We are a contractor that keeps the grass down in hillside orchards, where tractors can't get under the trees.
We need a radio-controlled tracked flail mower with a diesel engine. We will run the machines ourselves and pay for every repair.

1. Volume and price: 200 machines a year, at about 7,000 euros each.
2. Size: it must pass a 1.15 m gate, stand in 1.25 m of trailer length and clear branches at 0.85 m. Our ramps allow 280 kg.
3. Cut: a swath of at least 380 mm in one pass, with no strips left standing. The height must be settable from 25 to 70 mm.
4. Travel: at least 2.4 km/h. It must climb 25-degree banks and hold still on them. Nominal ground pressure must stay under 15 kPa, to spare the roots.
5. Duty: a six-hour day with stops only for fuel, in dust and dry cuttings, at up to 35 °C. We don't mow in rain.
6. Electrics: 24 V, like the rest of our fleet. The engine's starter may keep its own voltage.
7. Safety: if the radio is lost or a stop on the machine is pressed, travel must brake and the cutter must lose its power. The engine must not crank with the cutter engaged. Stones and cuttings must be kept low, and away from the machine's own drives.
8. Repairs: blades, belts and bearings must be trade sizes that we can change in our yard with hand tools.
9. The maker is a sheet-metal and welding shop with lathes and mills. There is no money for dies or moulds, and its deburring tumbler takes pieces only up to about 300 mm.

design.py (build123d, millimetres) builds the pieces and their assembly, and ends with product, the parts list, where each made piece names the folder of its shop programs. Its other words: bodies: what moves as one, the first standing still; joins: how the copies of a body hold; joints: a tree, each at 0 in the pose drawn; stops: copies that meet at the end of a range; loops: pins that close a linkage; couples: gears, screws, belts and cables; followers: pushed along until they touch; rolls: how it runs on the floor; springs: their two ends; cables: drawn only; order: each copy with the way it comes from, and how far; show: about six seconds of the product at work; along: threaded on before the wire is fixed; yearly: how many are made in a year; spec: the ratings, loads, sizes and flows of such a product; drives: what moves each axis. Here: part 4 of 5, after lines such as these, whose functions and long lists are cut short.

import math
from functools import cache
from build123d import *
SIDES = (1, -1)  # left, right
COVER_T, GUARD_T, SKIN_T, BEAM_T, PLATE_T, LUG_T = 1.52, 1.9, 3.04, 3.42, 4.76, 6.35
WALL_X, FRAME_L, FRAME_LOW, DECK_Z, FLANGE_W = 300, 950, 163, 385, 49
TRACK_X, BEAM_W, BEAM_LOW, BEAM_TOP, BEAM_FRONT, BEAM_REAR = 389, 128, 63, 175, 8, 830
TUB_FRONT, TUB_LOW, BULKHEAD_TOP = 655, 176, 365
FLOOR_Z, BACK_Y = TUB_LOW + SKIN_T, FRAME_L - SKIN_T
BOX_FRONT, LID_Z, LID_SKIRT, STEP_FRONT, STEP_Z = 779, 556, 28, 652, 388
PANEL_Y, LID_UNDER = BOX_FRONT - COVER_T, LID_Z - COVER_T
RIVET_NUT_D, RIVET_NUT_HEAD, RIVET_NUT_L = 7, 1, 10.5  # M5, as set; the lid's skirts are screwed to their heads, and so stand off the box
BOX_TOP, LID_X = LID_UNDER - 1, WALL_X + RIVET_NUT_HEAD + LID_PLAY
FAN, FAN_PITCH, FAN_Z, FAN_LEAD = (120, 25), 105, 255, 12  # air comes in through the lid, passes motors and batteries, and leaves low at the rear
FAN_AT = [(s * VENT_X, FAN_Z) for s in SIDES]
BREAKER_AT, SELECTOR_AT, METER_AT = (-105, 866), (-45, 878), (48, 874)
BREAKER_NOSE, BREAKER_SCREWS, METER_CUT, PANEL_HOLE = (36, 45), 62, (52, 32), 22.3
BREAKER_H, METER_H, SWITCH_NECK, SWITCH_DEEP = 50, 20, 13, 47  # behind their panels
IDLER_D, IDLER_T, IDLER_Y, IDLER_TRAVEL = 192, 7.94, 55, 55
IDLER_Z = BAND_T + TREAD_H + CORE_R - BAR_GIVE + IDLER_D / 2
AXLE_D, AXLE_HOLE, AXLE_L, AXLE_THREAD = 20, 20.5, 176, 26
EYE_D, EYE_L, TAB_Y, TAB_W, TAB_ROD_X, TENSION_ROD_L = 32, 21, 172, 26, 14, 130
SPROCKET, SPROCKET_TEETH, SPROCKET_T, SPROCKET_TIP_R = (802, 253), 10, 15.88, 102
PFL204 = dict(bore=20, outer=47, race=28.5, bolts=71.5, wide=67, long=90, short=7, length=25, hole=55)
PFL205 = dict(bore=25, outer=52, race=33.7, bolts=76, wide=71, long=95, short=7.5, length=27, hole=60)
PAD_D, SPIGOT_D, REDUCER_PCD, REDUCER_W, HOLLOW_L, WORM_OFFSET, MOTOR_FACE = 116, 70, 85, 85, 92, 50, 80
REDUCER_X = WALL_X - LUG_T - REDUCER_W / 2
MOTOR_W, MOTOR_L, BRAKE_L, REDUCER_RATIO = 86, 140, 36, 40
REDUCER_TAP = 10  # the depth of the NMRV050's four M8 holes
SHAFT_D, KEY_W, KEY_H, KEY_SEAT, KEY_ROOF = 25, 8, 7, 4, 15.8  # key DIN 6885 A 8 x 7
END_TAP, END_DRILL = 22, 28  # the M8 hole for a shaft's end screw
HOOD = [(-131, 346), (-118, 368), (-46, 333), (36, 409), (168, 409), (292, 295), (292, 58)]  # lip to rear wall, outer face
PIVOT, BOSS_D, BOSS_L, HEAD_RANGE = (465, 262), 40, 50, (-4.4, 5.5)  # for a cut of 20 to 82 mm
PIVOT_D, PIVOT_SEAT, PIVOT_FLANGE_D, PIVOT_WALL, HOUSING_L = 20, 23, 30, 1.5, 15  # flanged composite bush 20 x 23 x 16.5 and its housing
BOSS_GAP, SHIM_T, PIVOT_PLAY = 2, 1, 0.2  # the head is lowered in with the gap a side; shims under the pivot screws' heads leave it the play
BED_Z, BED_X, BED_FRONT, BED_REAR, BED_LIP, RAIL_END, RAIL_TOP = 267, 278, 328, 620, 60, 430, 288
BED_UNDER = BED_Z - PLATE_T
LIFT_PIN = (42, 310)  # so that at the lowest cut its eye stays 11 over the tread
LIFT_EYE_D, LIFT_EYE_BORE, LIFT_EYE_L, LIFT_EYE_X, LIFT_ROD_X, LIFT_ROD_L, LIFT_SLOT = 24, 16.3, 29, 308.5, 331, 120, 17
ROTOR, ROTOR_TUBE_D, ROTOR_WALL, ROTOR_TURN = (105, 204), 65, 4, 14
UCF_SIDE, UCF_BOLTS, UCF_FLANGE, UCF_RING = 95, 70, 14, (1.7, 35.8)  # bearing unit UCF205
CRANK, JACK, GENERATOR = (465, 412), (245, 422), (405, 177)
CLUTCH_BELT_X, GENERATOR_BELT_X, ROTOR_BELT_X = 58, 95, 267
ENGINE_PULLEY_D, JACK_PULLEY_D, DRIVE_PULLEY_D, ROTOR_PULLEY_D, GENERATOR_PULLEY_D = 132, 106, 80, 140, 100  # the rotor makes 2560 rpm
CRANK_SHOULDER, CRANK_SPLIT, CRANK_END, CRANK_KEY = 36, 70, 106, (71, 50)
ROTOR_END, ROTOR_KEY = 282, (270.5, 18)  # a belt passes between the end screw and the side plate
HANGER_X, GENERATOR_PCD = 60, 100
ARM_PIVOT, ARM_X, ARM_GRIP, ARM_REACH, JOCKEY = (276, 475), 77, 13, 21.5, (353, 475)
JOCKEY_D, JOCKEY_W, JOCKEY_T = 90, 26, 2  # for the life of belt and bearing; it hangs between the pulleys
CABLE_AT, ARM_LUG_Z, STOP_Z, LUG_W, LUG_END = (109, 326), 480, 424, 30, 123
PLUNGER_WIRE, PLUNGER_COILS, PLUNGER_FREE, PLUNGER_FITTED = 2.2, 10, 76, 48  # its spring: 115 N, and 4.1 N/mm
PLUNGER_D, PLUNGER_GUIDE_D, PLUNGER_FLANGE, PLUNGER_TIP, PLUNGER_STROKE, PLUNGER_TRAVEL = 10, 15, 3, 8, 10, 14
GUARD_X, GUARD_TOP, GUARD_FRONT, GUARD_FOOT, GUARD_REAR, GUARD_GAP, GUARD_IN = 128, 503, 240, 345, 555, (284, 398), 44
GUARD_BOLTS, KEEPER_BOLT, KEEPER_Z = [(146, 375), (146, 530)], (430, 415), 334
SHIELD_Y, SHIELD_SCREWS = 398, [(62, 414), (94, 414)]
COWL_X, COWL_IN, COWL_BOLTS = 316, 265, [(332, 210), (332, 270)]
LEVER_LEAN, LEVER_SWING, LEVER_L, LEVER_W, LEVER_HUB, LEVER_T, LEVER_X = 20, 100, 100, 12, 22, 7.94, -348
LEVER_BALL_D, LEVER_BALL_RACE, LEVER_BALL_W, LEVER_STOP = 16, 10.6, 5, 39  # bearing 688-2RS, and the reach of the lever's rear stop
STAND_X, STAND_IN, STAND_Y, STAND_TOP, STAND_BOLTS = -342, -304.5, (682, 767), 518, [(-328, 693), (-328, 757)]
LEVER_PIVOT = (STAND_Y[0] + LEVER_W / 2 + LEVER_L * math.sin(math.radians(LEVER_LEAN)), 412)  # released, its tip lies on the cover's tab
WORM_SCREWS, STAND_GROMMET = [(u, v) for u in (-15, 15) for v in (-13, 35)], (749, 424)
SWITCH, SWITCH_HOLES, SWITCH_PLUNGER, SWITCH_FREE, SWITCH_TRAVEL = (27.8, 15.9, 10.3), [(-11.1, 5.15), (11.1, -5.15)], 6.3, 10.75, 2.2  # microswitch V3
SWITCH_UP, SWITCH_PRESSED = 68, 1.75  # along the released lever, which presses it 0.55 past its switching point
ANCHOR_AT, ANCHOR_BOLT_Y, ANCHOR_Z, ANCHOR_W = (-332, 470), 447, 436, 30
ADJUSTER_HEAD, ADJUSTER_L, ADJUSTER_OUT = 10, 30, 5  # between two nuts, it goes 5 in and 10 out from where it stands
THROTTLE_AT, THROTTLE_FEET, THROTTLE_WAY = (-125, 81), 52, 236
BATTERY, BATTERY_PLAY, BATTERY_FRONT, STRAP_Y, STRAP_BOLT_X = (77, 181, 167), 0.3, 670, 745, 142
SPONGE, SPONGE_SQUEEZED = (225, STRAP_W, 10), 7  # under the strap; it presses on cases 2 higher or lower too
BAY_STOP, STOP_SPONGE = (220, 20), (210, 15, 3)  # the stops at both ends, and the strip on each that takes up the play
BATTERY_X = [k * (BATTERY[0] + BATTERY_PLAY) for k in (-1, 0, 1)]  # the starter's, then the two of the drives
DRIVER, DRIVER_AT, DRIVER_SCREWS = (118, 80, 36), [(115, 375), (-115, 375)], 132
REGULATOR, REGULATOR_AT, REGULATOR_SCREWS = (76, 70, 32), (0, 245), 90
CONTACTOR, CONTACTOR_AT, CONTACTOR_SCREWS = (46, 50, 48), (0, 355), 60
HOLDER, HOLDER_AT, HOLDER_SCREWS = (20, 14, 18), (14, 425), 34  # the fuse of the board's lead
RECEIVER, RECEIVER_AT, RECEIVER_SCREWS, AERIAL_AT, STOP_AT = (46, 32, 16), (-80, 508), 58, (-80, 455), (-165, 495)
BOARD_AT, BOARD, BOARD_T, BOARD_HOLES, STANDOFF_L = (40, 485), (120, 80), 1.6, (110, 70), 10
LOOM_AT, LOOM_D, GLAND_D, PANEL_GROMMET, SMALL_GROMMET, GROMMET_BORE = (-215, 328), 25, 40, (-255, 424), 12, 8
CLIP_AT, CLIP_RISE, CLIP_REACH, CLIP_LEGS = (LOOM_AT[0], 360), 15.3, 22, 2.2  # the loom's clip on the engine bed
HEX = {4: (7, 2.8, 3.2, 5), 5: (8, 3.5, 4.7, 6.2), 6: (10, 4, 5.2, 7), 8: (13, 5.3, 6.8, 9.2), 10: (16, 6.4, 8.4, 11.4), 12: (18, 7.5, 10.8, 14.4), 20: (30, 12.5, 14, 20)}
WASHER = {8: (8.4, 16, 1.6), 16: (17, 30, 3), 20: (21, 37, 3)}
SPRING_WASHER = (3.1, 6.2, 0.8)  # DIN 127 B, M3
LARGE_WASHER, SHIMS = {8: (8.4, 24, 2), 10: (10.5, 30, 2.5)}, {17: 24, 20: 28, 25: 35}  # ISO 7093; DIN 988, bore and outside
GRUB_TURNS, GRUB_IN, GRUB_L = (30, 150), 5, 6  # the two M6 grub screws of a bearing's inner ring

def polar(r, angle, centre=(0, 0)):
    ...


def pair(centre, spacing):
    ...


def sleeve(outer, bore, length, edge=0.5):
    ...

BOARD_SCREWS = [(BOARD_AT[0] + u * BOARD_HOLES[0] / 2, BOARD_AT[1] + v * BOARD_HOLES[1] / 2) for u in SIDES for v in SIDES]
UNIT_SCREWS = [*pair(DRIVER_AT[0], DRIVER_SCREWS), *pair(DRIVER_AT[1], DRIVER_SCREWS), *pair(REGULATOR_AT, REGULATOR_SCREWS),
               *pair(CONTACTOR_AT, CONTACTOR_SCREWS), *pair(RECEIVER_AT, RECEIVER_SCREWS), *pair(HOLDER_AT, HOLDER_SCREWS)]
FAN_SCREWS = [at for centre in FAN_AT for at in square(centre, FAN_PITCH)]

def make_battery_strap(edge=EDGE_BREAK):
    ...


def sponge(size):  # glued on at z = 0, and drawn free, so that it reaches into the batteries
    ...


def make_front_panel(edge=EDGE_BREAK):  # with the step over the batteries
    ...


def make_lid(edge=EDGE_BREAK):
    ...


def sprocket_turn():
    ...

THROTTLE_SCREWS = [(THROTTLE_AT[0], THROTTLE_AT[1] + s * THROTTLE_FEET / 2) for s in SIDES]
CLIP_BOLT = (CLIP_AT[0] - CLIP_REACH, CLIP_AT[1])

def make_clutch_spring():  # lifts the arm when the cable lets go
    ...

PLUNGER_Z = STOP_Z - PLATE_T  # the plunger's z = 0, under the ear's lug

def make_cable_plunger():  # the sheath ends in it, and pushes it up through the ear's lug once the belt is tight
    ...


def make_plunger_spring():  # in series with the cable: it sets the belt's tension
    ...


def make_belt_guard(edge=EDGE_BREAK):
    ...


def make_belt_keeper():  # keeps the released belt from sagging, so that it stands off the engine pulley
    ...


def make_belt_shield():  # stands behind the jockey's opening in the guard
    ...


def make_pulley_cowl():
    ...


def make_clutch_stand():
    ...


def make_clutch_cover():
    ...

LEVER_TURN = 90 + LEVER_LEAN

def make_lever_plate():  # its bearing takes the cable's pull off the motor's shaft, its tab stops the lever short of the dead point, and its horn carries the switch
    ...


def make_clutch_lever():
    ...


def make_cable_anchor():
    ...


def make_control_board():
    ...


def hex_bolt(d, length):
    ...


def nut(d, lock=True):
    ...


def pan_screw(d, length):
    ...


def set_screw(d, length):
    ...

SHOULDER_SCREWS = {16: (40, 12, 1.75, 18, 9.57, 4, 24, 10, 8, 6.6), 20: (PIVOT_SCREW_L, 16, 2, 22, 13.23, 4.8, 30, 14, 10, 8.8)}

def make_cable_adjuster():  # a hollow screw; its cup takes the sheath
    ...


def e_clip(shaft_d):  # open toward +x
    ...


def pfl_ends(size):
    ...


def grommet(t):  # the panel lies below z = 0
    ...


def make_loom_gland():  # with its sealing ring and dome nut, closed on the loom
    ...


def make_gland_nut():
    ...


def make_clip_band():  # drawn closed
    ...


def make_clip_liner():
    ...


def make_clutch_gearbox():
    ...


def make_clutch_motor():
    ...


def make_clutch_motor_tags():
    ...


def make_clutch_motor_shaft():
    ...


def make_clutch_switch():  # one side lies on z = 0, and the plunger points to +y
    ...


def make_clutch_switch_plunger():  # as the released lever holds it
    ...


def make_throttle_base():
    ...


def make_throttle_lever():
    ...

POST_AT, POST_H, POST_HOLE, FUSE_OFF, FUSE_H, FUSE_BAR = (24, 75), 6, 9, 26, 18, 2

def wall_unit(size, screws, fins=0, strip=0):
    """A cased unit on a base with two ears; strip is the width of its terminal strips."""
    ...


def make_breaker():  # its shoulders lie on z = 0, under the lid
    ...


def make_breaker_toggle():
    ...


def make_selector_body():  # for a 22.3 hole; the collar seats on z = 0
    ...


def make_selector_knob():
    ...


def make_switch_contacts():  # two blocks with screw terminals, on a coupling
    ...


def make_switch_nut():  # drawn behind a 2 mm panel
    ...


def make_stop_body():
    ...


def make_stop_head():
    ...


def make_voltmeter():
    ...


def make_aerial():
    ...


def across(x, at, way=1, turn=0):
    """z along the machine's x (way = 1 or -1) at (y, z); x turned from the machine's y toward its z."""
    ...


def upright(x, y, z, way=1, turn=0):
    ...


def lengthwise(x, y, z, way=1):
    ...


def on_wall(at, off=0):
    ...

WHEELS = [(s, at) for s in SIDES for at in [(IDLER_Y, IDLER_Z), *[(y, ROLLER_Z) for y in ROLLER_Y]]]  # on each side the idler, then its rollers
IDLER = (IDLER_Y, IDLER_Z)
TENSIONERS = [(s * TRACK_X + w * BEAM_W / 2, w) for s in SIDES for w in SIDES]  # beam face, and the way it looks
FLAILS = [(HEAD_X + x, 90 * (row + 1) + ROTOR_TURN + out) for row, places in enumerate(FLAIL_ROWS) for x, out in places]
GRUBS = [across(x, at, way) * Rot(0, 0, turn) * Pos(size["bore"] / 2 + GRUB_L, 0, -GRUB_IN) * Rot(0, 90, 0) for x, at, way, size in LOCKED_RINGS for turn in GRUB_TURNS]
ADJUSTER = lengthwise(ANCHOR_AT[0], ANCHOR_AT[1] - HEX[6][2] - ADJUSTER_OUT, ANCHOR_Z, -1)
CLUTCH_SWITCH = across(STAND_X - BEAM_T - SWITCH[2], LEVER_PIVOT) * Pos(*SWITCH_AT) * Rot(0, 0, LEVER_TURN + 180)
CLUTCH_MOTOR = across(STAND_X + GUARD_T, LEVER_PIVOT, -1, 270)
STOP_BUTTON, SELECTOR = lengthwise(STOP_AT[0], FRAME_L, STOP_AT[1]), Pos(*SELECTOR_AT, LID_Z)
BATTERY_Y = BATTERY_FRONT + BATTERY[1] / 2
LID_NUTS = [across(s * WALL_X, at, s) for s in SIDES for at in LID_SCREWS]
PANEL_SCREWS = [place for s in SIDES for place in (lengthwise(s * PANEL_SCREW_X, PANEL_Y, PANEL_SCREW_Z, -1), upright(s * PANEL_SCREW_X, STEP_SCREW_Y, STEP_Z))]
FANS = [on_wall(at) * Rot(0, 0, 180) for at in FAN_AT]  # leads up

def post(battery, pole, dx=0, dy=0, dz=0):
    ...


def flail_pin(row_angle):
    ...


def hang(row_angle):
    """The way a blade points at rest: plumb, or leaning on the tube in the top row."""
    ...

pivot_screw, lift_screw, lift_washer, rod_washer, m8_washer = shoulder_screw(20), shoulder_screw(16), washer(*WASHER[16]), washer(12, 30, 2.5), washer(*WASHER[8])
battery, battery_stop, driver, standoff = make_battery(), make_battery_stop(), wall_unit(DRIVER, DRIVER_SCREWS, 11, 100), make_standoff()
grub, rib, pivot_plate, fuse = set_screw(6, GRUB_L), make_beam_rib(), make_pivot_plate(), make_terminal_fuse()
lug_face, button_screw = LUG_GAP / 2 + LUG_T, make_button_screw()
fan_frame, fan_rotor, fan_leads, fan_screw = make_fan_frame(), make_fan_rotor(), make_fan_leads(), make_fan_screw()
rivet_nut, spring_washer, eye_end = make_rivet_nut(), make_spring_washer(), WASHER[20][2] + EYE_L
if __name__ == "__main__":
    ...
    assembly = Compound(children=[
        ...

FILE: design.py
        Pos(*CABLE_AT, STOP_Z) * make_clutch_spring(),  # Clutch spring-1
        Pos(*CABLE_AT, PLUNGER_Z) * make_cable_plunger(),  # Cable plunger-1
        Pos(*CABLE_AT, PLUNGER_Z - PLUNGER_FITTED) * make_plunger_spring(),  # Plunger spring-1
        upright(*CABLE_AT, STOP_Z, 1, 180) * e_clip(PLUNGER_D),  # Plunger clip-1
        Pos(GUARD_X, 0, 0) * make_belt_guard(),  # Belt guard-1
        *[upright(x, y, BED_Z + GUARD_T) * hex_bolt(8, 20) for x, y in GUARD_BOLTS],  # Guard bolt
        *[upright(x, y, BED_UNDER, -1) * nut(8) for x, y in GUARD_BOLTS],  # Guard nut
        Pos(GUARD_X, *KEEPER_BOLT) * make_belt_keeper(),  # Belt keeper-1
        across(GUARD_X - SKIN_T, KEEPER_BOLT, -1) * hex_bolt(8, 20),  # Keeper bolt-1
        across(GUARD_X + GUARD_T, KEEPER_BOLT) * m8_washer,  # Keeper washer-1
        across(GUARD_X + GUARD_T + WASHER[8][2], KEEPER_BOLT) * nut(8),  # Keeper nut-1
        Pos(0, SHIELD_Y, GUARD_TOP) * make_belt_shield(),  # Belt shield-1
        *[upright(x, y, GUARD_TOP - GUARD_T, -1) * hex_bolt(6, 12) for x, y in SHIELD_SCREWS],  # Shield bolt
        *[upright(x, y, GUARD_TOP + GUARD_T) * nut(6) for x, y in SHIELD_SCREWS],  # Shield nut
        Pos(COWL_X, 0, 0) * make_pulley_cowl(),  # Pulley cowl-1
        *[upright(x, y, DECK_Z - PLATE_T, -1) * hex_bolt(8, 20) for x, y in COWL_BOLTS],  # Cowl bolt
        *[upright(x, y, DECK_Z + GUARD_T) * nut(8) for x, y in COWL_BOLTS],  # Cowl nut
        Pos(*THROTTLE_AT, HOOD[3][1]) * make_throttle_base(),  # Throttle base-1
        Pos(*THROTTLE_AT, HOOD[3][1]) * make_throttle_lever(),  # Throttle lever-1
        *[upright(x, y, HOOD[3][1] + 2.5) * pan_screw(5, 12) for x, y in THROTTLE_SCREWS],  # Throttle screw
        *[upright(x, y, HOOD[3][1] - SKIN_T, -1) * nut(5) for x, y in THROTTLE_SCREWS],  # Throttle nut
        upright(*CLIP_AT, BED_Z, 1, 180) * make_clip_band(),  # Clip band-1
        lengthwise(*CLIP_AT, BED_Z + CLIP_RISE) * Pos(0, 0, -8.7) * make_clip_liner(),  # Clip liner-1
        upright(*CLIP_BOLT, BED_Z + CLIP_LEGS) * hex_bolt(6, 16),  # Clip bolt-1
        upright(*CLIP_BOLT, BED_UNDER, -1) * nut(6),  # Clip nut-1

        Pos(STAND_X, 0, 0) * make_clutch_stand(),  # Clutch stand-1
        Pos(STAND_X, 0, 0) * make_clutch_cover(),  # Clutch cover-1
        CLUTCH_MOTOR * make_clutch_gearbox(),  # Clutch gearbox-1
        CLUTCH_MOTOR * make_clutch_motor(),  # Clutch motor-1
        CLUTCH_MOTOR * make_clutch_motor_tags(),  # Clutch motor tags-1
        across(STAND_X + GUARD_T, LEVER_PIVOT, -1, LEVER_TURN + 180) * make_clutch_motor_shaft(),  # Clutch motor shaft-1
        *[across(STAND_X - BEAM_T, (LEVER_PIVOT[0] + u, LEVER_PIVOT[1] + v), -1) * button_screw for u, v in WORM_SCREWS],  # Clutch motor screw
        Pos(STAND_X, *LEVER_PIVOT) * make_lever_plate(),  # Lever plate-1
        across(STAND_X, LEVER_PIVOT, -1) * sleeve(LEVER_BALL_D, LEVER_BALL_RACE + 0.1, LEVER_BALL_W, 0.3),  # Lever bearing outer-1
        across(STAND_X, LEVER_PIVOT, -1) * sleeve(LEVER_BALL_RACE, 8, LEVER_BALL_W, 0),  # Lever bearing inner-1
        across(LEVER_X, LEVER_PIVOT, -1, LEVER_TURN) * make_clutch_lever(),  # Clutch lever-1
        across(LEVER_X, LEVER_PIVOT, -1, LEVER_TURN) * Pos(-LEVER_HUB / 2, 0, LEVER_T / 2) * Rot(0, -90, 0) * set_screw(4, 8),  # Lever set screw-1
        CLUTCH_SWITCH * make_clutch_switch(),  # Clutch switch-1
        CLUTCH_SWITCH * make_clutch_switch_plunger(),  # Clutch switch plunger-1

        *[CLUTCH_SWITCH * upright(*at, 0, -1) * spring_washer for at in SWITCH_HOLES],  # Switch washer
        *[CLUTCH_SWITCH * upright(*at, -SPRING_WASHER[2], -1) * pan_screw(3, 14) for at in SWITCH_HOLES],  # Switch screw
        *[upright(x, y, DECK_Z + GUARD_T) * hex_bolt(6, 16) for x, y in STAND_BOLTS],  # Stand bolt
        *[upright(x, y, DECK_Z - PLATE_T, -1) * nut(6) for x, y in STAND_BOLTS],  # Stand nut
        across(STAND_IN + GUARD_T, STAND_GROMMET) * grommet(2),  # Cover grommet-1
        Pos(*ANCHOR_AT, DECK_Z) * make_cable_anchor(),  # Cable anchor-1
        upright(ANCHOR_AT[0], ANCHOR_BOLT_Y, DECK_Z + PLATE_T) * hex_bolt(8, 25),  # Anchor bolt-1
        upright(ANCHOR_AT[0], ANCHOR_BOLT_Y, DECK_Z - PLATE_T, -1) * nut(8),  # Anchor nut-1
        ADJUSTER * make_cable_adjuster(),  # Cable adjuster-1
        *[lengthwise(ANCHOR_AT[0], ANCHOR_AT[1] + y, ANCHOR_Z, way) * nut(6, False) for y, way in ((0, -1), (PLATE_T, 1))],  # Adjuster nut
        *[place * grub for place in GRUBS],  # Grub screw

        *[Pos(x, BATTERY_Y, FLOOR_Z) * battery for x in BATTERY_X],  # Battery
        Pos(*post(0, 1)) * fuse,  # Starter fuse-1
        Pos(*post(2, 1)) * fuse,  # Drive fuse-1
        *[Pos(*post(n, 1, dz=FUSE_BAR)) * pan_screw(5, 8) for n in (0, 2)],  # Fuse screw
        Pos(0, STRAP_Y, FLOOR_Z) * make_battery_strap(),  # Battery strap-1
        Pos(0, STRAP_Y, FLOOR_Z + BATTERY[2] + SPONGE_SQUEEZED) * sponge(SPONGE),  # Battery sponge-1
        *[upright(s * STRAP_BOLT_X, STRAP_Y, FLOOR_Z + SKIN_T) * hex_bolt(6, 16) for s in SIDES],  # Strap bolt
        *[upright(s * STRAP_BOLT_X, STRAP_Y, TUB_LOW, -1) * nut(6) for s in SIDES],  # Strap nut
        *[on_wall(at) * driver for at in DRIVER_AT],  # Motor driver
        on_wall(REGULATOR_AT) * wall_unit(REGULATOR, REGULATOR_SCREWS, 7, 60),  # Charge regulator-1
        on_wall(CONTACTOR_AT) * wall_unit(CONTACTOR, CONTACTOR_SCREWS, 0, 36),  # Contactor-1
        on_wall(RECEIVER_AT) * wall_unit(RECEIVER, RECEIVER_SCREWS),  # Receiver-1
        on_wall(HOLDER_AT) * wall_unit(HOLDER, HOLDER_SCREWS),  # Board fuse-1
        *[place * fan_frame for place in FANS],  # Fan frame
        *[place * fan_rotor for place in FANS],  # Fan rotor
        *[place * fan_leads for place in FANS],  # Fan leads
        *[lengthwise(x, FRAME_L, z) * fan_screw for x, z in FAN_SCREWS],  # Fan screw
        *[lengthwise(x, FRAME_L, z) * pan_screw(4, 12) for x, z in UNIT_SCREWS],  # Unit screw
        *[on_wall(at, 3) * nut(4) for at in UNIT_SCREWS],  # Unit nut
        *[on_wall(at) * standoff for at in BOARD_SCREWS],  # Standoff
        *[lengthwise(x, FRAME_L, z) * pan_screw(3, 8) for x, z in BOARD_SCREWS],  # Standoff screw
        on_wall(BOARD_AT, STANDOFF_L) * make_control_board(),  # Control board-1
        *[on_wall(at, STANDOFF_L + BOARD_T) * pan_screw(3, 6) for at in BOARD_SCREWS],  # Board screw
        STOP_BUTTON * make_stop_body(),  # Stop button body-1
        STOP_BUTTON * make_stop_head(),  # Stop button head-1
        STOP_BUTTON * Pos(0, 0, 2 - SKIN_T) * make_switch_nut(),  # Stop button nut-1
        STOP_BUTTON * make_switch_contacts(),  # Stop button contacts-1
        lengthwise(AERIAL_AT[0], FRAME_L, AERIAL_AT[1]) * make_aerial(),  # Aerial-1
        on_wall(AERIAL_AT) * nut(6, False),  # Aerial nut-1
        lengthwise(LOOM_AT[0], TUB_FRONT + SKIN_T, LOOM_AT[1]) * make_loom_gland(),  # Loom gland-1
        lengthwise(LOOM_AT[0], TUB_FRONT, LOOM_AT[1], -1) * make_gland_nut(),  # Gland nut-1
        Pos(0, 0, 0) * make_front_panel(),  # Front panel-1
        lengthwise(PANEL_GROMMET[0], BOX_FRONT, PANEL_GROMMET[1]) * grommet(1.5),  # Panel grommet-1
        Pos(0, 0, 0) * make_lid(),  # Lid-1
        *[place * Pos(0, 0, LID_X + COVER_T - WALL_X) * pan_screw(5, 16) for place in LID_NUTS],  # Lid screw
        *[place * pan_screw(5, 12) for place in PANEL_SCREWS],  # Cover screw
        Pos(*BREAKER_AT, LID_UNDER) * make_breaker(),  # Breaker-1
        Pos(*BREAKER_AT, LID_UNDER) * make_breaker_toggle(),  # Breaker toggle-1
        *[upright(BREAKER_AT[0], BREAKER_AT[1] + s * BREAKER_SCREWS / 2, LID_Z) * pan_screw(4, 8) for s in SIDES],  # Breaker screw
        SELECTOR * make_selector_body(),  # Selector body-1
        SELECTOR * make_selector_knob(),  # Selector knob-1
        SELECTOR * Pos(0, 0, 2 - COVER_T) * make_switch_nut(),  # Selector nut-1
        SELECTOR * make_switch_contacts(),  # Selector contacts-1
        Pos(*METER_AT, LID_Z) * make_voltmeter(),  # Voltmeter-1
    ])


# ---- The product

ORANGE, GREY, BLACK, RED, ZINC = "#f26a0a paint", "#c6c9cb paint", "black paint", "#c8161d paint", "zinc steel"
MILD, TOUGH = "mild steel S235", "structural steel S355"
ENGINE_UNIT = "air-cooled diesel engine 178FE, 296 cc, 4.4 kW at 3600 rpm, 25 mm shaft, 12 V starter and charging coil, starter relay, fuel valve and injection pump stop solenoid with 24 V coils, slotted fan cover and no recoil starter"
GEARMOTOR = "brushless DC motor 24 V 750 W 3000 rpm with Hall sensors, 4 N m spring brake and worm reducer NMRV050 40:1"
GENERATOR_UNIT = "permanent-magnet generator 28 V 1500 W at 3600 rpm, three-phase"
CLUTCH_UNIT = "worm gear motor 24 V 10 rpm, 3.5 N m, 58 x 40, shaft 8 mm"
UCF_UNIT = "insert ball bearing UC205 with single-lip seals and flingers, 5600 rpm, in a square cast housing F205"
PFL_UNIT = "sealed insert ball bearing in a pressed-steel oval housing, SBPFL%d"
JOCKEY_UNIT, THROTTLE_UNIT = f"flat back-side idler pulley {JOCKEY_D} x {JOCKEY_W}, pressed steel, on a sealed ball bearing 6203-2RS, 12000 rpm, bushed to bore 10", "throttle lever with friction disc, for a Bowden cable"
STOP_UNIT, SELECTOR_UNIT, BREAKER_UNIT = "emergency stop button 22 mm, 40 mm head, twist release, 2 NC", "selector switch 22 mm, 2 positions, 24 V 10 A", "DC circuit breaker 125 A, 2 poles, panel mounting"
GLAND_UNIT, CLIP_UNIT = "nylon cable gland M40 x 1.5 with locknut, for 22 to 32 mm", "rubber-lined cable clip DIN 3016, 25 mm, band 15, M6"
FAN_UNIT, SWITCH_UNIT = "axial fan 120 x 120 x 25, 24 V 4 W, 135 m3/h", "sealed microswitch V3, pin plunger, 5 A"
COMPOSITE = "mild steel strip with sintered bronze and PTFE lining", "tin-plated steel"


def made(name, material, finish):
    return {name: {"folder": name.lower().replace(" ", "_"), "material": material, "finish": finish}}


def bought(name, what, material=None, finish=None, grams=None, **more):
    return {name: {"bought": what, **{k: v for k, v in dict(material=material, finish=finish, grams=grams, **more).items() if v is not None}}}


def thread(d, pitch, start, end, male=False):
    return {"male": male, "d": d, "pitch": pitch, "from": list(start), "to": list(end)}


def shoulder_entry(name, d, grams):
    length, size, pitch, threaded, _, neck = SHOULDER_SCREWS[d][:6]
    return bought(name, f"shoulder screw {d} x {length}, M{size}, ISO 7379, 12.9", "alloy steel 12.9", "blackened steel", grams, threads=[thread(size, pitch, (0, 0, -neck), (0, 0, -threaded), True)])


def grub_threads(size, end):
    return [thread(6, 1, *[(*polar(size[face] / 2, turn), end - GRUB_IN) for face in ("race", "bore")]) for turn in GRUB_TURNS]


def shim_entry(name, bore, grams):
    return bought(name, f"shim ring {bore} x {SHIMS[bore]} x {SHIM_T}, steel, DIN 988", MILD, "bright steel", grams)


def washer_entry(name, d, grams):
    return bought(name, "large washer ISO7093 M%d, %g x %g, zinc steel" % (d, *LARGE_WASHER[d][1:]), MILD, ZINC, grams)


def pulley_entry(name, d, section, grams):
    return bought(name, f"V-belt pulley {section} {d}, one groove, bore 25 with keyway", "cast iron", "blackened steel", grams)


def key_entry(name, length):
    return bought(name, f"parallel key DIN6885 A 8 x 7 x {length}, steel C45", "steel C45", "bright steel", round(0.42 * length))


def c(name, *numbers):
    """Copies of a piece: the ones numbered, or the first."""
    return [f"{name}-{n}" for n in numbers or (1,)]


def first(name, count):
    return c(name, *range(1, count + 1))


def twos(name, k):
    return c(name, 2 * k - 1, 2 * k)


def ones(*names, k=1):
    return [f"{name}-{k}" for name in names]


END_THREAD = [thread(8, 1.25, (0, 0, CRANK_END - 1), (0, 0, CRANK_END - 1 - END_TAP))]
PIECES = {name: entry for piece in [
    *[made(n, MILD, ORANGE) for n in ("Tub", "Left side plate", "Right side plate", "Left box end", "Right box end", "Track beam", "Beam rib", "Cross tube", "Reducer pad", "Tension tab", "Battery stop",
                                      "Pivot housing")],
    *[made(n, MILD, GREY) for n in ("Hood", "Left cheek", "Right cheek", "Engine bed", "Deflector", "Ear", "Arm boss", "Generator hanger", "Pivot plate", "Pivot boss", "Belt guard", "Pulley cowl")],
    *[made(n, "steel DC01", GREY) for n in ("Front panel", "Lid")],
    *[made(n, MILD, BLACK) for n in ("Left bearing bracket", "Right bearing bracket", "Roller disc", "Roller rim", "Wheel hub", "Lift plate", "Left lift post", "Right lift post", "Wrap plate",
                                     "Clutch stand", "Clutch cover", "Clutch lever", "Cable anchor", "Battery strap")],
    *[made(n, MILD, "blackened steel") for n in ("Tension eye", "Lift eye", "Lever plate")],
    *[made(n, MILD, ZINC) for n in ("Side spacer", "Mid spacer", "Drive spacer", "End washer", "Belt keeper", "Clutch arm", "Arm lug", "Arm pin", "Nipple cup", "Cable plunger")],
    *[made(n, TOUGH, RED) for n in ("Sprocket", "Sprocket hub")],
    *[made(n, TOUGH, "steel") for n in ("Rotor tube", "Left stub", "Right stub", "Flail lug")],
    *[made(n, "steel C45", "bright steel") for n in ("Drive shaft", "Cross shaft")],
    *[made(n, "steel C45", "blackened steel") for n in ("Straight blade", "Bent blade", "Flail bush", "Roller axle")],
    made("Idler disc", MILD, "#a9a79d paint"), made("Clutch spring", "stainless steel 304", "stainless steel"), made("Plunger spring", "spring steel", ZINC), made("Control board", "FR4", "green plastic"),
    made("Belt shield", MILD, "brass"),

    bought("Track", "rubber track 148 x 60 x 37 links, with steel cords and drive bars", "rubber NR", "#26282b rubber", 10500),
    bought("Reducer case", GEARMOTOR, "aluminium A380", "#3a5f9a paint", 2000,
           threads=[thread(8, 1.25, (*at, s * REDUCER_W / 2), (*at, s * (REDUCER_W / 2 - REDUCER_TAP))) for s in SIDES for at in (polar(REDUCER_PCD / 2, 45 + 90 * k) for k in range(4))]),
    bought("Worm wheel", GEARMOTOR, "phosphor bronze", "bronze", 1100), bought("Motor stator", GEARMOTOR, "aluminium 6063-T6", BLACK, 2900),
    bought("Motor brake", GEARMOTOR, MILD, ZINC, 850), bought("Motor rotor", GEARMOTOR, "steel C45", "steel", 1450),
    bought("Wheel bearing outer", "BEARING 6005-2RS"), bought("Wheel bearing inner", "BEARING 6005-2RS"),
    bought("Lever bearing outer", "BEARING 688-2RS"), bought("Lever bearing inner", "BEARING 688-2RS"),
    bought("Sprocket bearing housing", PFL_UNIT % 204, "steel DC01", ZINC, 170), bought("Cross bearing housing", PFL_UNIT % 205, "steel DC01", ZINC, 200),
    bought("Sprocket bearing ring", PFL_UNIT % 204, "bearing steel 100Cr6", "bright steel", 60, threads=grub_threads(PFL204, pfl_ends(PFL204)[1])),
    bought("Cross bearing ring", PFL_UNIT % 205, "bearing steel 100Cr6", "bright steel", 75, threads=grub_threads(PFL205, pfl_ends(PFL205)[1])),
    bought("Rotor bearing housing", UCF_UNIT, "cast iron", "#2f5546 paint", 745), bought("Rotor bearing ring", UCF_UNIT, "bearing steel 100Cr6", "bright steel", 100, threads=grub_threads(PFL205, UCF_RING[1])),
    bought("Idler axle", "hexagon bolt ISO 4014 M20 x 200, 8.8", "bolt steel 23MnB4", "blackened steel", 567, threads=[thread(20, 2.5, (0, 0, -148), (0, 0, -200), True)]),
    shoulder_entry("Pivot screw", PIVOT_D, 199), shoulder_entry("Lift pin", 16, 108),
    bought("Pivot bush", "flanged composite bush 20 x 23 x 16.5, flange 30", *COMPOSITE, 15.8), bought("Arm bush", "wrapped composite bush 12 x 14 x 10", *COMPOSITE, 3.1),
    shim_entry("Lift shim", 17, 1.8), shim_entry("Pivot shim", PIVOT_D, 2.4), shim_entry("Cross shim", SHAFT_D, 3.7),
    bought("Switch washer", "spring lock washer M3, DIN 127 B, 3.1 x 6.2 x 0.8", "spring steel", ZINC, 0.11), washer_entry("Generator washer", 8, 6.2), washer_entry("Engine washer", 10, 12.2),
    key_entry("Rotor key", ROTOR_KEY[1]), key_entry("Pulley key", 25), key_entry("Long key", 50),
    pulley_entry("Engine pulley", ENGINE_PULLEY_D, "SPB", 1250), pulley_entry("Clutch pulley", JACK_PULLEY_D, "SPB", 950), pulley_entry("Drive pulley", DRIVE_PULLEY_D, "SPA", 520),
    pulley_entry("Rotor pulley", ROTOR_PULLEY_D, "SPA", 1150), pulley_entry("Generator pulley", GENERATOR_PULLEY_D, "SPA", 750),
    bought("Clutch belt", "aramid-corded mower V-belt 5L350 for clutching drives, 17 x 9.5, outside length 889", "rubber", "#2b6f96 rubber", 139, flexible=True),
    bought("Rotor belt", "cogged narrow V-belt AVX13 x 885, pitch length 867", "rubber", "black rubber", 92, flexible=True),
    bought("Generator belt", "narrow V-belt SPA 800", "rubber", "black rubber", 90, flexible=True),
    bought("Crankcase", ENGINE_UNIT, "aluminium A380", "aluminium", 24000), bought("Crankshaft", ENGINE_UNIT, "alloy steel 42CrMo4", "steel", 1000, threads=END_THREAD),
    bought("Fan cowl", ENGINE_UNIT, "steel DC01", RED, 1200), bought("Fan cover", ENGINE_UNIT, "steel DC01", BLACK, 520), bought("Fuel tank", ENGINE_UNIT, "steel DC01", RED, 1400),
    bought("Filler cap", ENGINE_UNIT, "PA6", "black plastic", 60), bought("Muffler", ENGINE_UNIT, "steel DC01", BLACK, 2000), bought("Air cleaner", ENGINE_UNIT, "steel DC01", BLACK, 1000),
    bought("Starter motor", ENGINE_UNIT, MILD, BLACK, 2200), bought("Engine fittings", ENGINE_UNIT, MILD, "brass", 1420), bought("Injection pipe", ENGINE_UNIT, MILD, ZINC, 70),
    bought("Decompressor knob", ENGINE_UNIT, "PA6", "red plastic", 3), bought("Cowl seal", ENGINE_UNIT, "rubber NBR", "black rubber", 28), bought("Tank pads", ENGINE_UNIT, "rubber NBR", "black rubber", 4),
    bought("Generator case", GENERATOR_UNIT, "aluminium A380", "aluminium", 4500, threads=[thread(8, 1.25, (*at, 0), (*at, -16)) for at in (polar(GENERATOR_PCD / 2, 45 + 90 * k) for k in range(4))]),
    bought("Generator rotor", GENERATOR_UNIT, "steel C45", "steel", 700, threads=END_THREAD),
    bought("Jockey sleeve", JOCKEY_UNIT, "bearing steel 100Cr6", "bright steel", 60), bought("Jockey drum", JOCKEY_UNIT, MILD, "chrome", 350),
    bought("Throttle base", THROTTLE_UNIT, "steel DC01", BLACK, 90), bought("Throttle lever", THROTTLE_UNIT, "steel DC01", BLACK, 30),
    bought("Clutch gearbox", CLUTCH_UNIT, "zinc alloy", "zinc alloy", 230, threads=[thread(4, 0.7, (-v, u, 0), (-v, u, -6)) for u, v in WORM_SCREWS]),
    bought("Clutch motor", CLUTCH_UNIT, "nickel steel", "nickel", 160), bought("Clutch motor tags", CLUTCH_UNIT, "brass", "brass", 0.22), bought("Clutch motor shaft", CLUTCH_UNIT, "steel", "steel", 18.7),
    bought("Clutch switch", SWITCH_UNIT, "PBT-GF30", "black plastic", 6.1), bought("Clutch switch plunger", SWITCH_UNIT, "acetal (POM)", "red plastic", 0.1),
    bought("Cable adjuster", "hollow M6 x 30 adjuster for a 6 mm Bowden cable", "free-cutting steel 11SMnPb30", ZINC, 10, threads=[thread(6, 1, (0, 0, 0), (0, 0, -ADJUSTER_L), True)]),
    bought("Cable nipple", "screw-on ball nipple, 10 mm, for a 2 mm Bowden wire", "free-cutting steel 11SMnPb30", ZINC, 4),
    bought("Battery", "sealed lead-acid battery 12 V 20 Ah, 181 x 77 x 167, M5 posts", "ABS", "black plastic", 5700,
           threads=[thread(5, 0.8, (*at, BATTERY[2] + POST_H), (*at, BATTERY[2] + POST_H - POST_HOLE)) for at in pair((0, POST_AT[1]), 2 * POST_AT[0])]),
    *[bought(n, f"battery terminal fuse {amps} A 58 V in its holder", "PA6-GF30", "red plastic", 45) for n, amps in (("Starter fuse", 200), ("Drive fuse", 150))],
    *[bought(n, "self-adhesive EPDM sponge strip {1} x {2}, cut to {0}".format(*size), "foam", "black rubber", g) for n, size, g in (("Battery sponge", SPONGE, 10), ("Stop sponge", STOP_SPONGE, 1.4))],
    bought("Board fuse", "surface-mounting blade fuse holder with fuse 7.5 A 32 V", "PA6-GF30", "black plastic", 12),
    bought("Fan frame", FAN_UNIT, "PBT-GF30", "black plastic", 101.5), bought("Fan rotor", FAN_UNIT, "PBT-GF30", "black plastic", 70), bought("Fan leads", FAN_UNIT, "PVC", "red plastic", 0.2),
    bought("Motor driver", "brushless motor driver 24 V 40 A, 80 A peak, with Hall inputs and brake output", "aluminium 6063-T6", "black anodised aluminium", 450),
    bought("Charge regulator", "three-phase rectifier and charge regulator 55 A, fused, 27.4 V float with temperature compensation", "aluminium 6063-T6", "aluminium", 380),
    bought("Contactor", "DC contactor 24 V coil, 200 A", "PA6-GF30", "black plastic", 280), bought("Receiver", "radio receiver 2.4 GHz, 6 channels on one serial output, 5 V, fail-safe; sold as a set with its hand-held transmitter", "ABS", "black plastic", 20),
    bought("Aerial", "aerial 2.4 GHz with bulkhead stud M6", "TPE", "black plastic", 15, threads=[thread(6, 1, (0, 0, 0), (0, 0, -12), True)]),
    *[bought(f"{n} {part}", unit, "PA6", finish, g, threads=threads) for n, unit, collar, grip in (("Stop button", STOP_UNIT, "black plastic", ("head", "red plastic", 14, None)), ("Selector", SELECTOR_UNIT, "chrome", ("knob", "black plastic", 3, None)))
      for part, finish, g, threads in (("body", collar, 14, [thread(22, 1.5, (0, 0, -SWITCH_NECK), (0, 0, -0.5), True)]), grip,
                                       ("nut", "grey plastic", 4, [thread(22, 1.5, (0, 0, -8), (0, 0, -2))]), ("contacts", "grey plastic", 28, None))],
    bought("Breaker", BREAKER_UNIT, "PA6", "white plastic", 220, threads=[thread(4, 0.7, (0, s * BREAKER_SCREWS / 2, 0), (0, s * BREAKER_SCREWS / 2, -9)) for s in SIDES]),
    bought("Breaker toggle", BREAKER_UNIT, "PA6", "blue plastic", 3), bought("Voltmeter", "snap-in panel voltmeter 8 to 60 V", "ABS", "black plastic", 25),
    bought("Loom gland", GLAND_UNIT, "PA6", "black plastic", 81, threads=[thread(GLAND_D, 1.5, (0, 0, 0), (0, 0, -14), True)]),
    bought("Gland nut", GLAND_UNIT, "PA6", "black plastic", 10, threads=[thread(GLAND_D, 1.5, (0, 0, 0), (0, 0, 9.5))]),
    bought("Clip band", CLIP_UNIT, "steel DC01", ZINC, 15), bought("Clip liner", CLIP_UNIT, "rubber EPDM", "black rubber", 3),
    *[bought(n, f"rubber grommet for a 12 mm hole, bore 8, {t} mm panel", "rubber EPDM", "black rubber", 1) for n, t in (("Cover grommet", 2), ("Panel grommet", 1.5))],
    bought("Standoff", "hexagon standoff M3 x 10, female-female, 5.5 across flats, brass", "brass C360", "brass", 1.8, threads=[thread(3, 0.5, (0, 0, z), (0, 0, STANDOFF_L / 2)) for z in (0, STANDOFF_L)]),
    bought("Height lock nut", "serrated flange nut M10, class 8, DIN 6923", MILD, "blackened steel", 12, threads=[thread(10, 1.5, (0, 0, 0), (0, 0, 10))]),
    # these lie inside, where their teeth hold them while the belt is set
    bought("Rotor bearing nut", "serrated flange nut M10, class 8, zinc plated, DIN 6923", MILD, ZINC, 13, threads=[thread(10, 1.5, (0, 0, 0), (0, 0, 10))]),
    *[bought(n, "low nylon-insert lock nut DIN 985 M20, class 8", MILD, ZINC, 58, threads=[thread(20, 2.5, (0, 0, 0), (0, 0, HEX[20][2]))]) for n in ("Axle nut", "Inner axle nut")],
    bought("Weld nut", "ISO4032 M5", finish=ORANGE),  # welded on bare, and plugged for coating
    bought("Rivet nut", "blind rivet nut M5, flat head, sheet 3-5.5, steel", MILD, ZINC, 2.2, set=True, threads=[thread(5, 0.8, (0, 0, -5), (0, 0, -RIVET_NUT_L))]),
    bought("Height washer", "large washer 12 x 30 x 2.5", MILD, ZINC, 12),
    *[bought(n, what, finish="blackened steel") for n, what in (("Tension rod", f"ROD M10x{TENSION_ROD_L}"), ("Height rod", f"ROD M10x{LIFT_ROD_L}"), ("Height nut", "ISO4032 M10"),
                                                                ("Tension nut", "ISO4032 M10"), ("Tension lock nut", "ISO4032 M10"))],
    *[bought(n, what) for what, names in {  # screws without a lock nut go in with threadlocker, the shoulder screws too; only the covers' and the terminals' go in dry
        "ISO4017 M6x12": ["Shield bolt"], "ISO4017 M6x16": ["Stand bolt", "Strap bolt", "Clip bolt"], "ISO4017 M8x25": ["Anchor bolt"],
        "ISO4017 M8x20": ["End screw", "Reducer bolt", "Sprocket bearing bolt", "Bracket bolt", "Cross bearing bolt", "Generator bolt", "Guard bolt", "Keeper bolt", "Cowl bolt"],
        "ISO4017 M10x25": ["Lift plate bolt"], "ISO4017 M10x35": ["Rotor bearing bolt"], "ISO4017 M10x40": ["Engine bolt"], "ISO4017 M10x50": ["Jockey bolt"], "ISO4017 M12x40": ["Flail bolt"],
        "ISO4032 M6": ["Aerial nut", "Adjuster nut"], "ISO4026 M6x6": ["Grub screw"], "ISO4026 M4x8": ["Lever set screw"], "ISO7040 M12": ["Flail nut"],
        "ISO10511 M4": ["Unit nut"], "ISO7040 M5": ["Throttle nut"], "ISO7040 M6": ["Shield nut", "Stand nut", "Strap nut", "Clip nut"],
        "ISO7040 M8": ["Sprocket bearing nut", "Bracket nut", "Cross bearing nut", "Guard nut", "Keeper nut", "Cowl nut", "Anchor nut"],
        "ISO7040 M10": ["Lift plate nut", "Engine nut", "Jockey nut"], "DIN6799 8": ["Plunger clip"], "DIN6799 9": ["Arm clip"],
        "ISO7089 M8": ["Keeper washer"], "ISO7089 M16": ["Lift washer"], "ISO7089 M20": ["Idler washer"],
        "ISO7045 M3x6": ["Board screw"], "ISO7045 M3x8": ["Standoff screw"], "ISO7045 M3x14": ["Switch screw"], "ISO7380 M4x10": ["Clutch motor screw"], "ISO7045 M4x8": ["Breaker screw"],
        "ISO7045 M4x12": ["Unit screw"], "ISO7045 M5x8": ["Fuse screw"], "ISO7045 M5x12": ["Cover screw", "Throttle screw"], "ISO7045 M5x16": ["Lid screw"], "TAPPING 5.5x13": ["Fan screw"],
    }.items() for n in names],
] for name, entry in piece.items()}

X, Y, Z = Vector(1, 0, 0), Vector(0, 1, 0), Vector(0, 0, 1)
NAMED_SIDES = [(1, 1, "left"), (2, -1, "right")]
ENGINE_PARTS = ones("Crankcase", "Fan cowl", "Cowl seal", "Fan cover", "Fuel tank", "Tank pads", "Filler cap", "Muffler", "Air cleaner", "Starter motor", "Engine fittings", "Injection pipe", "Decompressor knob")
CRADLE = ones("Hood", "Left cheek", "Right cheek", "Engine bed", "Deflector", "Ear", "Arm boss", "Generator hanger") + first("Pivot plate", 2) + first("Pivot boss", 2)
ROTOR_WELDMENT = ones("Rotor tube", "Left stub", "Right stub") + first("Flail lug", 2 * len(FLAILS))
BODIES = {
    "frame": c("Tub"),
    "head": [*CRADLE, *ENGINE_PARTS, *[copy for n in ("Pivot screw", "Pivot shim", "Lift plate", "Lift pin", "Lift washer", "Lift shim", "Wrap plate", "Rotor bearing housing", "Cross bearing housing",
                                                      "Arm bush", "Guard bolt", "Guard nut", "Shield bolt", "Shield nut", "Throttle screw", "Throttle nut") for copy in first(n, 2)],
             *[copy for n in ("Lift plate bolt", "Lift plate nut", "Cross bearing bolt", "Cross bearing nut", "Engine bolt", "Engine washer", "Engine nut", "Generator bolt", "Generator washer") for copy in first(n, 4)],
             *first("Rotor bearing bolt", 8), *first("Rotor bearing nut", 8),
             *ones("Left lift post", "Right lift post", "Rotor belt", "Clutch belt", "Generator belt", "Generator case", "Clutch spring", "Plunger spring", "Belt guard", "Belt keeper",
                   "Keeper bolt", "Keeper washer", "Keeper nut", "Belt shield", "Throttle base", "Clip band", "Clip liner", "Clip bolt", "Clip nut")],
    "crankshaft": [*ones("Crankshaft", "Engine pulley", "Generator pulley"), "Long key-5", *ones("End washer", "End screw", k=6)],
    "generator": ["Generator rotor-1", "Generator pulley-2", "Pulley key-3", *ones("End washer", "End screw", k=7)],
    "cross shaft": [*ones("Cross shaft", "Clutch pulley", "Drive pulley"), *first("Cross bearing ring", 2), *first("Cross shim", 2), *c("Grub screw", 9, 10, 11, 12), *first("Pulley key", 2),
                    *c("End washer", 3, 4), *c("End screw", 3, 4)],
    "rotor": [*ROTOR_WELDMENT, *[copy for n in ("Flail bush", "Flail bolt", "Flail nut") for copy in first(n, len(FLAILS))], *first("Rotor bearing ring", 2), *c("Grub screw", 5, 6, 7, 8),
              *ones("Rotor key", "Rotor pulley"), *ones("End washer", "End screw", k=5)],
    "clutch arm": ones("Clutch arm", "Arm lug", "Arm pin", "Arm clip", "Nipple cup", "Cable nipple", "Jockey sleeve", "Jockey bolt", "Jockey nut"), "jockey": c("Jockey drum"),
    "cable plunger": ones("Cable plunger", "Plunger clip"), "switch plunger": c("Clutch switch plunger"),
    "clutch lever": ones("Clutch motor shaft", "Lever bearing inner", "Clutch lever", "Lever set screw"), "throttle": c("Throttle lever"),
}
JOINTS, JOINS, COUPLES, STOPS, LOOPS = [], [], [], [], []


def joint(name, on, at, axis=X, kind="hinge", copies=None, **more):
    if copies:
        BODIES[name] = copies
    JOINTS.append({"name": name, "type": kind, "on": on, "moves": name, "at": list(at), "axis": list(axis), **more})


def join(how, piece, *others):
    JOINS.extend([piece, other, how] for other in others)


def nut_turns(travel):
    return round(travel / 1.5 * 360)


NUT_UP, NUT_DOWN = nut_turns(37), nut_turns(45)
SLACKENED = {f"{side} {what}": turns for _, _, side in NAMED_SIDES for what, turns in (("height nut", NUT_UP), ("height lock nut", NUT_DOWN))}
joint("head", "frame", (0, *PIVOT), -X, range=list(HEAD_RANGE), after=SLACKENED, holds_by=["Height nut-1", "Height rod-1"])
STOPS += [{"joint": "head", "at": at, "between": ["Lift pin-1", "Left side plate-1"]} for at in HEAD_RANGE]
for name, at in (("crankshaft", CRANK), ("generator", GENERATOR), ("cross shaft", JACK), ("rotor", ROTOR)):
    joint(name, "head", (0, *at))
joint("clutch arm", "head", (ARM_X, *ARM_PIVOT), range=[-ARM_REACH, 0])  # the degrees beyond ARM_GRIP are for a belt that has stretched
STOPS.append({"joint": "clutch arm", "at": -ARM_REACH, "between": ones("Arm lug", "Ear")})
joint("cable plunger", "head", (*CABLE_AT, PLUNGER_Z), Z, "slide", range=[0, PLUNGER_TRAVEL])
STOPS += [{"joint": "cable plunger", "at": at, "between": ones(stop, "Ear")} for at, stop in ((0, "Plunger clip"), (PLUNGER_TRAVEL, "Cable plunger"))]
joint("jockey", "clutch arm", (CLUTCH_BELT_X, *JOCKEY))  # the belt turns it once it presses
joint("clutch lever", "frame", (LEVER_X, *LEVER_PIVOT), range=[-LEVER_SWING, 0])
STOPS += [{"joint": "clutch lever", "at": at, "between": ones("Clutch lever", stop)} for at, stop in ((0, "Clutch cover"), (-LEVER_SWING, "Lever plate"))]
joint("switch plunger", "frame", (CLUTCH_SWITCH * Pos(SWITCH_PLUNGER, SWITCH[1] / 2, SWITCH[2] / 2)).position, -Plane(CLUTCH_SWITCH).y_dir, "slide", range=[-SWITCH_PRESSED, SWITCH_TRAVEL - SWITCH_PRESSED])

joint("throttle", "head", (*THROTTLE_AT, HOOD[3][1] + 25), Z, range=[-60, 0], holds_by=["Throttle base-1", "Throttle lever-1"])
COUPLES += [
    {"follows": "cross shaft", "drive": "crankshaft", "between": ["Clutch pulley-1", "Engine pulley-1"], "belt": "Clutch belt-1"},  # only while the jockey presses the belt
    {"follows": "rotor", "drive": "cross shaft", "between": ["Rotor pulley-1", "Drive pulley-1"], "belt": "Rotor belt-1"},
    {"follows": "generator", "drive": "crankshaft", "between": ["Generator pulley-2", "Generator pulley-1"], "belt": "Generator belt-1"},
    # Mean ratios: the arm comes down first, and the plunger rises only once the belt is tight, as the lever nears its dead point
    {"follows": "clutch arm", "drive": "clutch lever", "ratio": ARM_GRIP / LEVER_SWING, "cable": True},
    {"follows": "cable plunger", "drive": "clutch lever", "ratio": -PLUNGER_STROKE / LEVER_SWING, "cable": True},
]
FLUNG = {}
for n, (x, row) in enumerate(FLAILS, 1):
    for letter, blade in zip("abc", (f"Bent blade-{2 * n - 1}", f"Straight blade-{n}", f"Bent blade-{2 * n}")):
        joint(f"blade {n}{letter}", "rotor", (x, *flail_pin(row)), copies=[blade], slack=True)
        FLUNG[f"blade {n}{letter}"] = round(row - hang(row), 1)
    for lug_copy in twos("Flail lug", n):
        join("weld", lug_copy, "Rotor tube-1")

WHEEL_PARTS = {}  # what is welded to each hub
for k, s, side in NAMED_SIDES:
    plate, drive = f"{side.title()} side plate-1", f"{side} sprocket"
    joint(drive, "frame", (s * TRACK_X, *SPROCKET),
          copies=ones("Sprocket", "Sprocket hub", "Drive spacer", "Drive shaft", "End washer", "End screw", "Worm wheel", "Sprocket bearing ring", k=k) + twos("Long key", k) + twos("Grub screw", k))
    joint(f"{side} motor", "frame", (s * REDUCER_X, SPROCKET[0] + WORM_OFFSET, SPROCKET[1]), Z, copies=c("Motor rotor", k))
    COUPLES.append({"follows": f"{side} motor", "drive": drive, "ratio": REDUCER_RATIO, "between": ones("Motor rotor", "Worm wheel", k=k), "unit": True})
    idler_no, backed_off = 4 * k - 3, nut_turns(IDLER_TRAVEL)
    # The axle's nut is slackened first, and then clamps the setting; a worn track takes the idler up to 14 mm further forward
    joint(f"{side} tensioner", "frame", (s * TRACK_X, *IDLER), Y, "slide", range=[0, IDLER_TRAVEL], after={f"tension nut {n}": backed_off for n in (2 * k - 1, 2 * k)},
          holds_by=[f"Tension nut-{2 * k}", f"Tension tab-{2 * k}"],
          copies=[f"Idler axle-{k}", *ones("Axle nut", "Mid spacer", k=idler_no), *twos("Side spacer", idler_no), *twos("Wheel bearing inner", idler_no),
                  *[copy for n in ("Idler washer", "Tension eye", "Tension rod", "Tension lock nut") for copy in twos(n, k)]])
    STOPS += [{"joint": f"{side} tensioner", "at": 0, "between": ones("Tension lock nut", "Tension tab", k=2 * k)}, {"joint": f"{side} tensioner", "at": IDLER_TRAVEL, "between": ones("Idler axle", "Track beam", k=k)}]
    for n in (2 * k - 1, 2 * k):
        x, w = TENSIONERS[n - 1]
        joint(f"tension nut {n}", f"{side} tensioner", (x + w * TAB_ROD_X, TAB_Y, IDLER_Z), -Y, "screw", c("Tension nut", n), pitch=1.5, range=[0, backed_off])
        join("weld", f"Tension eye-{n}", f"Tension rod-{n}")
        join("weld", f"Tension tab-{n}", f"Track beam-{k}")
    for n in range(idler_no, idler_no + 4):
        roller = n - k
        name = f"{side} idler" if n == idler_no else f"{side} roller {n - idler_no}"
        WHEEL_PARTS[n] = c("Idler disc", k) if n == idler_no else twos("Roller disc", roller) + twos("Roller rim", roller)
        joint(name, f"{side} tensioner" if n == idler_no else "frame", (s * TRACK_X, *WHEELS[n - 1][1]), copies=[f"Wheel hub-{n}", *WHEEL_PARTS[n], *twos("Wheel bearing outer", n)])
        COUPLES.append({"follows": name, "drive": drive, "between": [WHEEL_PARTS[n][-1], f"Sprocket-{k}"], "belt": f"Track-{k}"})
        join("weld", f"Wheel hub-{n}", *WHEEL_PARTS[n][:2])
        join("press", f"Wheel hub-{n}", *twos("Wheel bearing outer", n))
        for disc_copy, rim_copy in zip(WHEEL_PARTS[n][:2], WHEEL_PARTS[n][2:]):
            join("weld", disc_copy, rim_copy)
    joint(f"{side} fan", "frame", (FAN_AT[k - 1][0], BACK_Y, FAN_Z), Y, copies=c("Fan rotor", k))
    rod_top = (s * LIFT_ROD_X, LIFT_PIN[0], DECK_Z - PLATE_T / 2)
    joint(f"{side} height rod", "head", (s * LIFT_ROD_X, *LIFT_PIN), copies=ones("Lift eye", "Height rod", k=k))
    joint(f"{side} height nut", f"{side} height rod", rod_top, Z, "screw", c("Height nut", k), pitch=1.5, range=[0, NUT_UP])
    joint(f"{side} height lock nut", f"{side} height rod", rod_top, -Z, "screw", c("Height lock nut", k), pitch=1.5, range=[0, NUT_DOWN])
    LOOPS.append({"between": [f"{side} height rod", "frame"], "type": "slot", "at": list(rod_top), "axis": list(X), "along": list(Z)})  # the rod shifts in the flange's slot and doesn't tilt
    join("weld", plate, "Tub-1", f"{side.title()} box end-1", f"Track beam-{k}", f"Reducer pad-{k}", f"Pivot housing-{k}", *first("Cross tube", 2))  # all welds are MIG; frame, cradle, rotor and wheels are welded in jigs
    join("press", *ones("Pivot housing", "Pivot bush", k=k))
    join("press", "Arm boss-1", f"Arm bush-{k}")
    join("weld", f"Track beam-{k}", f"Beam rib-{k}", *first("Cross tube", 2))
    join("weld", f"{side.title()} box end-1", *twos("Weld nut", k))
    for rivet_copy in twos("Rivet nut", k):
        join("stake", rivet_copy, f"{side.title()} box end-1")
    join("weld", f"{side.title()} cheek-1", "Hood-1", "Engine bed-1")
    join("weld", f"Pivot plate-{k}", "Engine bed-1", f"Pivot boss-{k}")
    join("weld", f"Pivot boss-{k}", "Engine bed-1")
    join("weld", f"Lift plate-{k}", f"{side.title()} lift post-1")
    join("weld", "Rotor tube-1", f"{side.title()} stub-1")  # the journals are turned to size after welding; the spin-balancing that follows is bought in, and no step lists it
    join("weld", *ones("Sprocket", "Sprocket hub", k=k))
    join("weld", *ones("Lift eye", "Height rod", k=k))
    join("weld", "Tub-1", f"Battery stop-{k}")
    join("glue", *ones("Stop sponge", "Battery stop", k=k))
for names in (("Ear", "Hood", "Arm boss"), ("Generator hanger", "Engine bed"), ("Deflector", "Hood", "Generator hanger"), ("Clutch arm", "Arm lug", "Arm pin"), ("Arm lug", "Nipple cup"), ("Clutch stand", "Clutch cover")):
    join("weld", *ones(*names))
join("weld", "Pivot boss-2", "Right cheek-1")
join("glue", "Battery sponge-1", "Battery strap-1")
join("press", "Lever plate-1", "Lever bearing outer-1")
join("snap", "Voltmeter-1", "Lid-1")


def put(copies, way=None, travel=60, **more):
    return {"put": copies, **({"from": list(way), "travel": travel} if way else {}), **more}


def moves(*steps):
    return [list(step) for step in steps]


def aside(name, steps, way=None, travel=60, **more):
    return [{"group": name, "steps": steps}, put([f"@{name}"], way, travel, **more)]


def bolted(name, numbers, way, travel=45):
    """Bolts from one side, then their nuts from the other."""
    return [put(c(f"{name} bolt", *numbers), way, travel), put(c(f"{name} nut", *numbers), -way, 14)]


def capped(n, way):
    return [put(c("End washer", n), way, 10), put(c("End screw", n), way, 24)]


def locked(n):
    return [put(c("Grub screw", m), Plane(GRUBS[m - 1]).z_dir, 8) for m in (2 * n - 1, 2 * n)]


def washered(name, washer_name, n, way, travel, *further):
    """A screw that takes its washer or shim on with it."""
    return aside(f"{name.lower()} {n}", [put(c(name, n)), put(c(washer_name, n), -way, travel)], path=moves(way * travel, *further))


def wheel_steps(n, out):
    discs, rims = WHEEL_PARTS[n][:2], WHEEL_PARTS[n][2:]
    steps = [put(c("Wheel hub", n)), *[put([copy], X * w) for parts in (discs, rims) for copy, w in zip(parts, SIDES)]]
    for m, way in ((2 * n - 1, X), (2 * n, -X)):
        steps += [put(ones("Wheel bearing outer", "Wheel bearing inner", k=m), way, 25), put(c("Side spacer", m), way, 20)]
        steps += [put(c("Mid spacer", n), -X, 100)] if way == X else []
    return steps


def frame_steps():
    steps = [put(c("Tub")), put(first("Battery stop", 2), Z, 400)]
    for k, s, side in NAMED_SIDES:
        nuts = [put(c("Weld nut", n), -Plane(PANEL_SCREWS[n - 1]).z_dir, 8) for n in (2 * k - 1, 2 * k)]
        steps += aside(f"{side} side", [put(c(f"{side.title()} side plate")), put(ones("Reducer pad", "Pivot housing", k=k), X * -s), put(c(f"{side.title()} box end"), X * -s), *nuts], X * s, 60)
    for k, s, side in NAMED_SIDES:
        steps += aside(f"{side} beam", [put(c("Track beam", k)), put(c("Beam rib", k), -Z, 120), put(c("Tension tab", 2 * k - 1), X), put(c("Tension tab", 2 * k), -X)], -Z, 150)
    return steps + [put(first("Cross tube", 2), -Z, 120), *[put([f"Pivot bush-{k}", *twos("Rivet nut", k)], X * s, 20) for k, s, _ in NAMED_SIDES]]


def running_gear_steps(k, s, side):
    out = X * s
    steps = [put(ones("Reducer case", "Worm wheel", "Motor stator", "Motor brake", "Motor rotor", k=k), path=[list(out * -90), list(Z * 400)]),
             put(c("Reducer bolt", *range(4 * k - 3, 4 * k + 1)), out, 30), put(c("Drive spacer", k), out, 100),
             *aside(f"{side} sprocket", [put(c("Sprocket hub", k)), put(c("Sprocket", k), out, 30)], Y, 260),
             *aside(f"{side} drive shaft", [put(c("Drive shaft", k)), put(twos("Long key", k), Vector(0, *polar(1, sprocket_turn())), 10)], out, 260), *capped(k, -out),
             *aside(f"{side} outer bearing", [put(c(f"{side.title()} bearing bracket")), put(ones("Sprocket bearing housing", "Sprocket bearing ring", k=k), out, 20),
                                              *bolted("Sprocket bearing", (2 * k - 1, 2 * k), -out, 25)], out, 60),
             *bolted("Bracket", (2 * k - 1, 2 * k), -Z, 120), *locked(k)]
    for n in range(4 * k - 2, 4 * k + 1):
        steps += [*aside(f"wheel {n}", wheel_steps(n, out), -Z, 150), put(c("Roller axle", n - k), out, AXLE_L), put(c("Inner axle nut", n - k), -out, 30), put(c("Axle nut", n), out, 30)]
    steps += aside(f"{side} idler", wheel_steps(4 * k - 3, out), -Y, 200)
    for n in (2 * k - 1, 2 * k):
        steps += [*aside(f"tensioner {n}", [put(c("Tension eye", n)), put(c("Tension rod", n), Y, 10), put(c("Tension nut", n), Y, 45)], -Y, 120), put(c("Tension lock nut", n), Y, 26)]
    return steps + [put(twos("Idler washer", k), -Y, 80), put(c("Idler axle", k), -out, 205), put(c("Axle nut", 4 * k - 3), out, 30)]
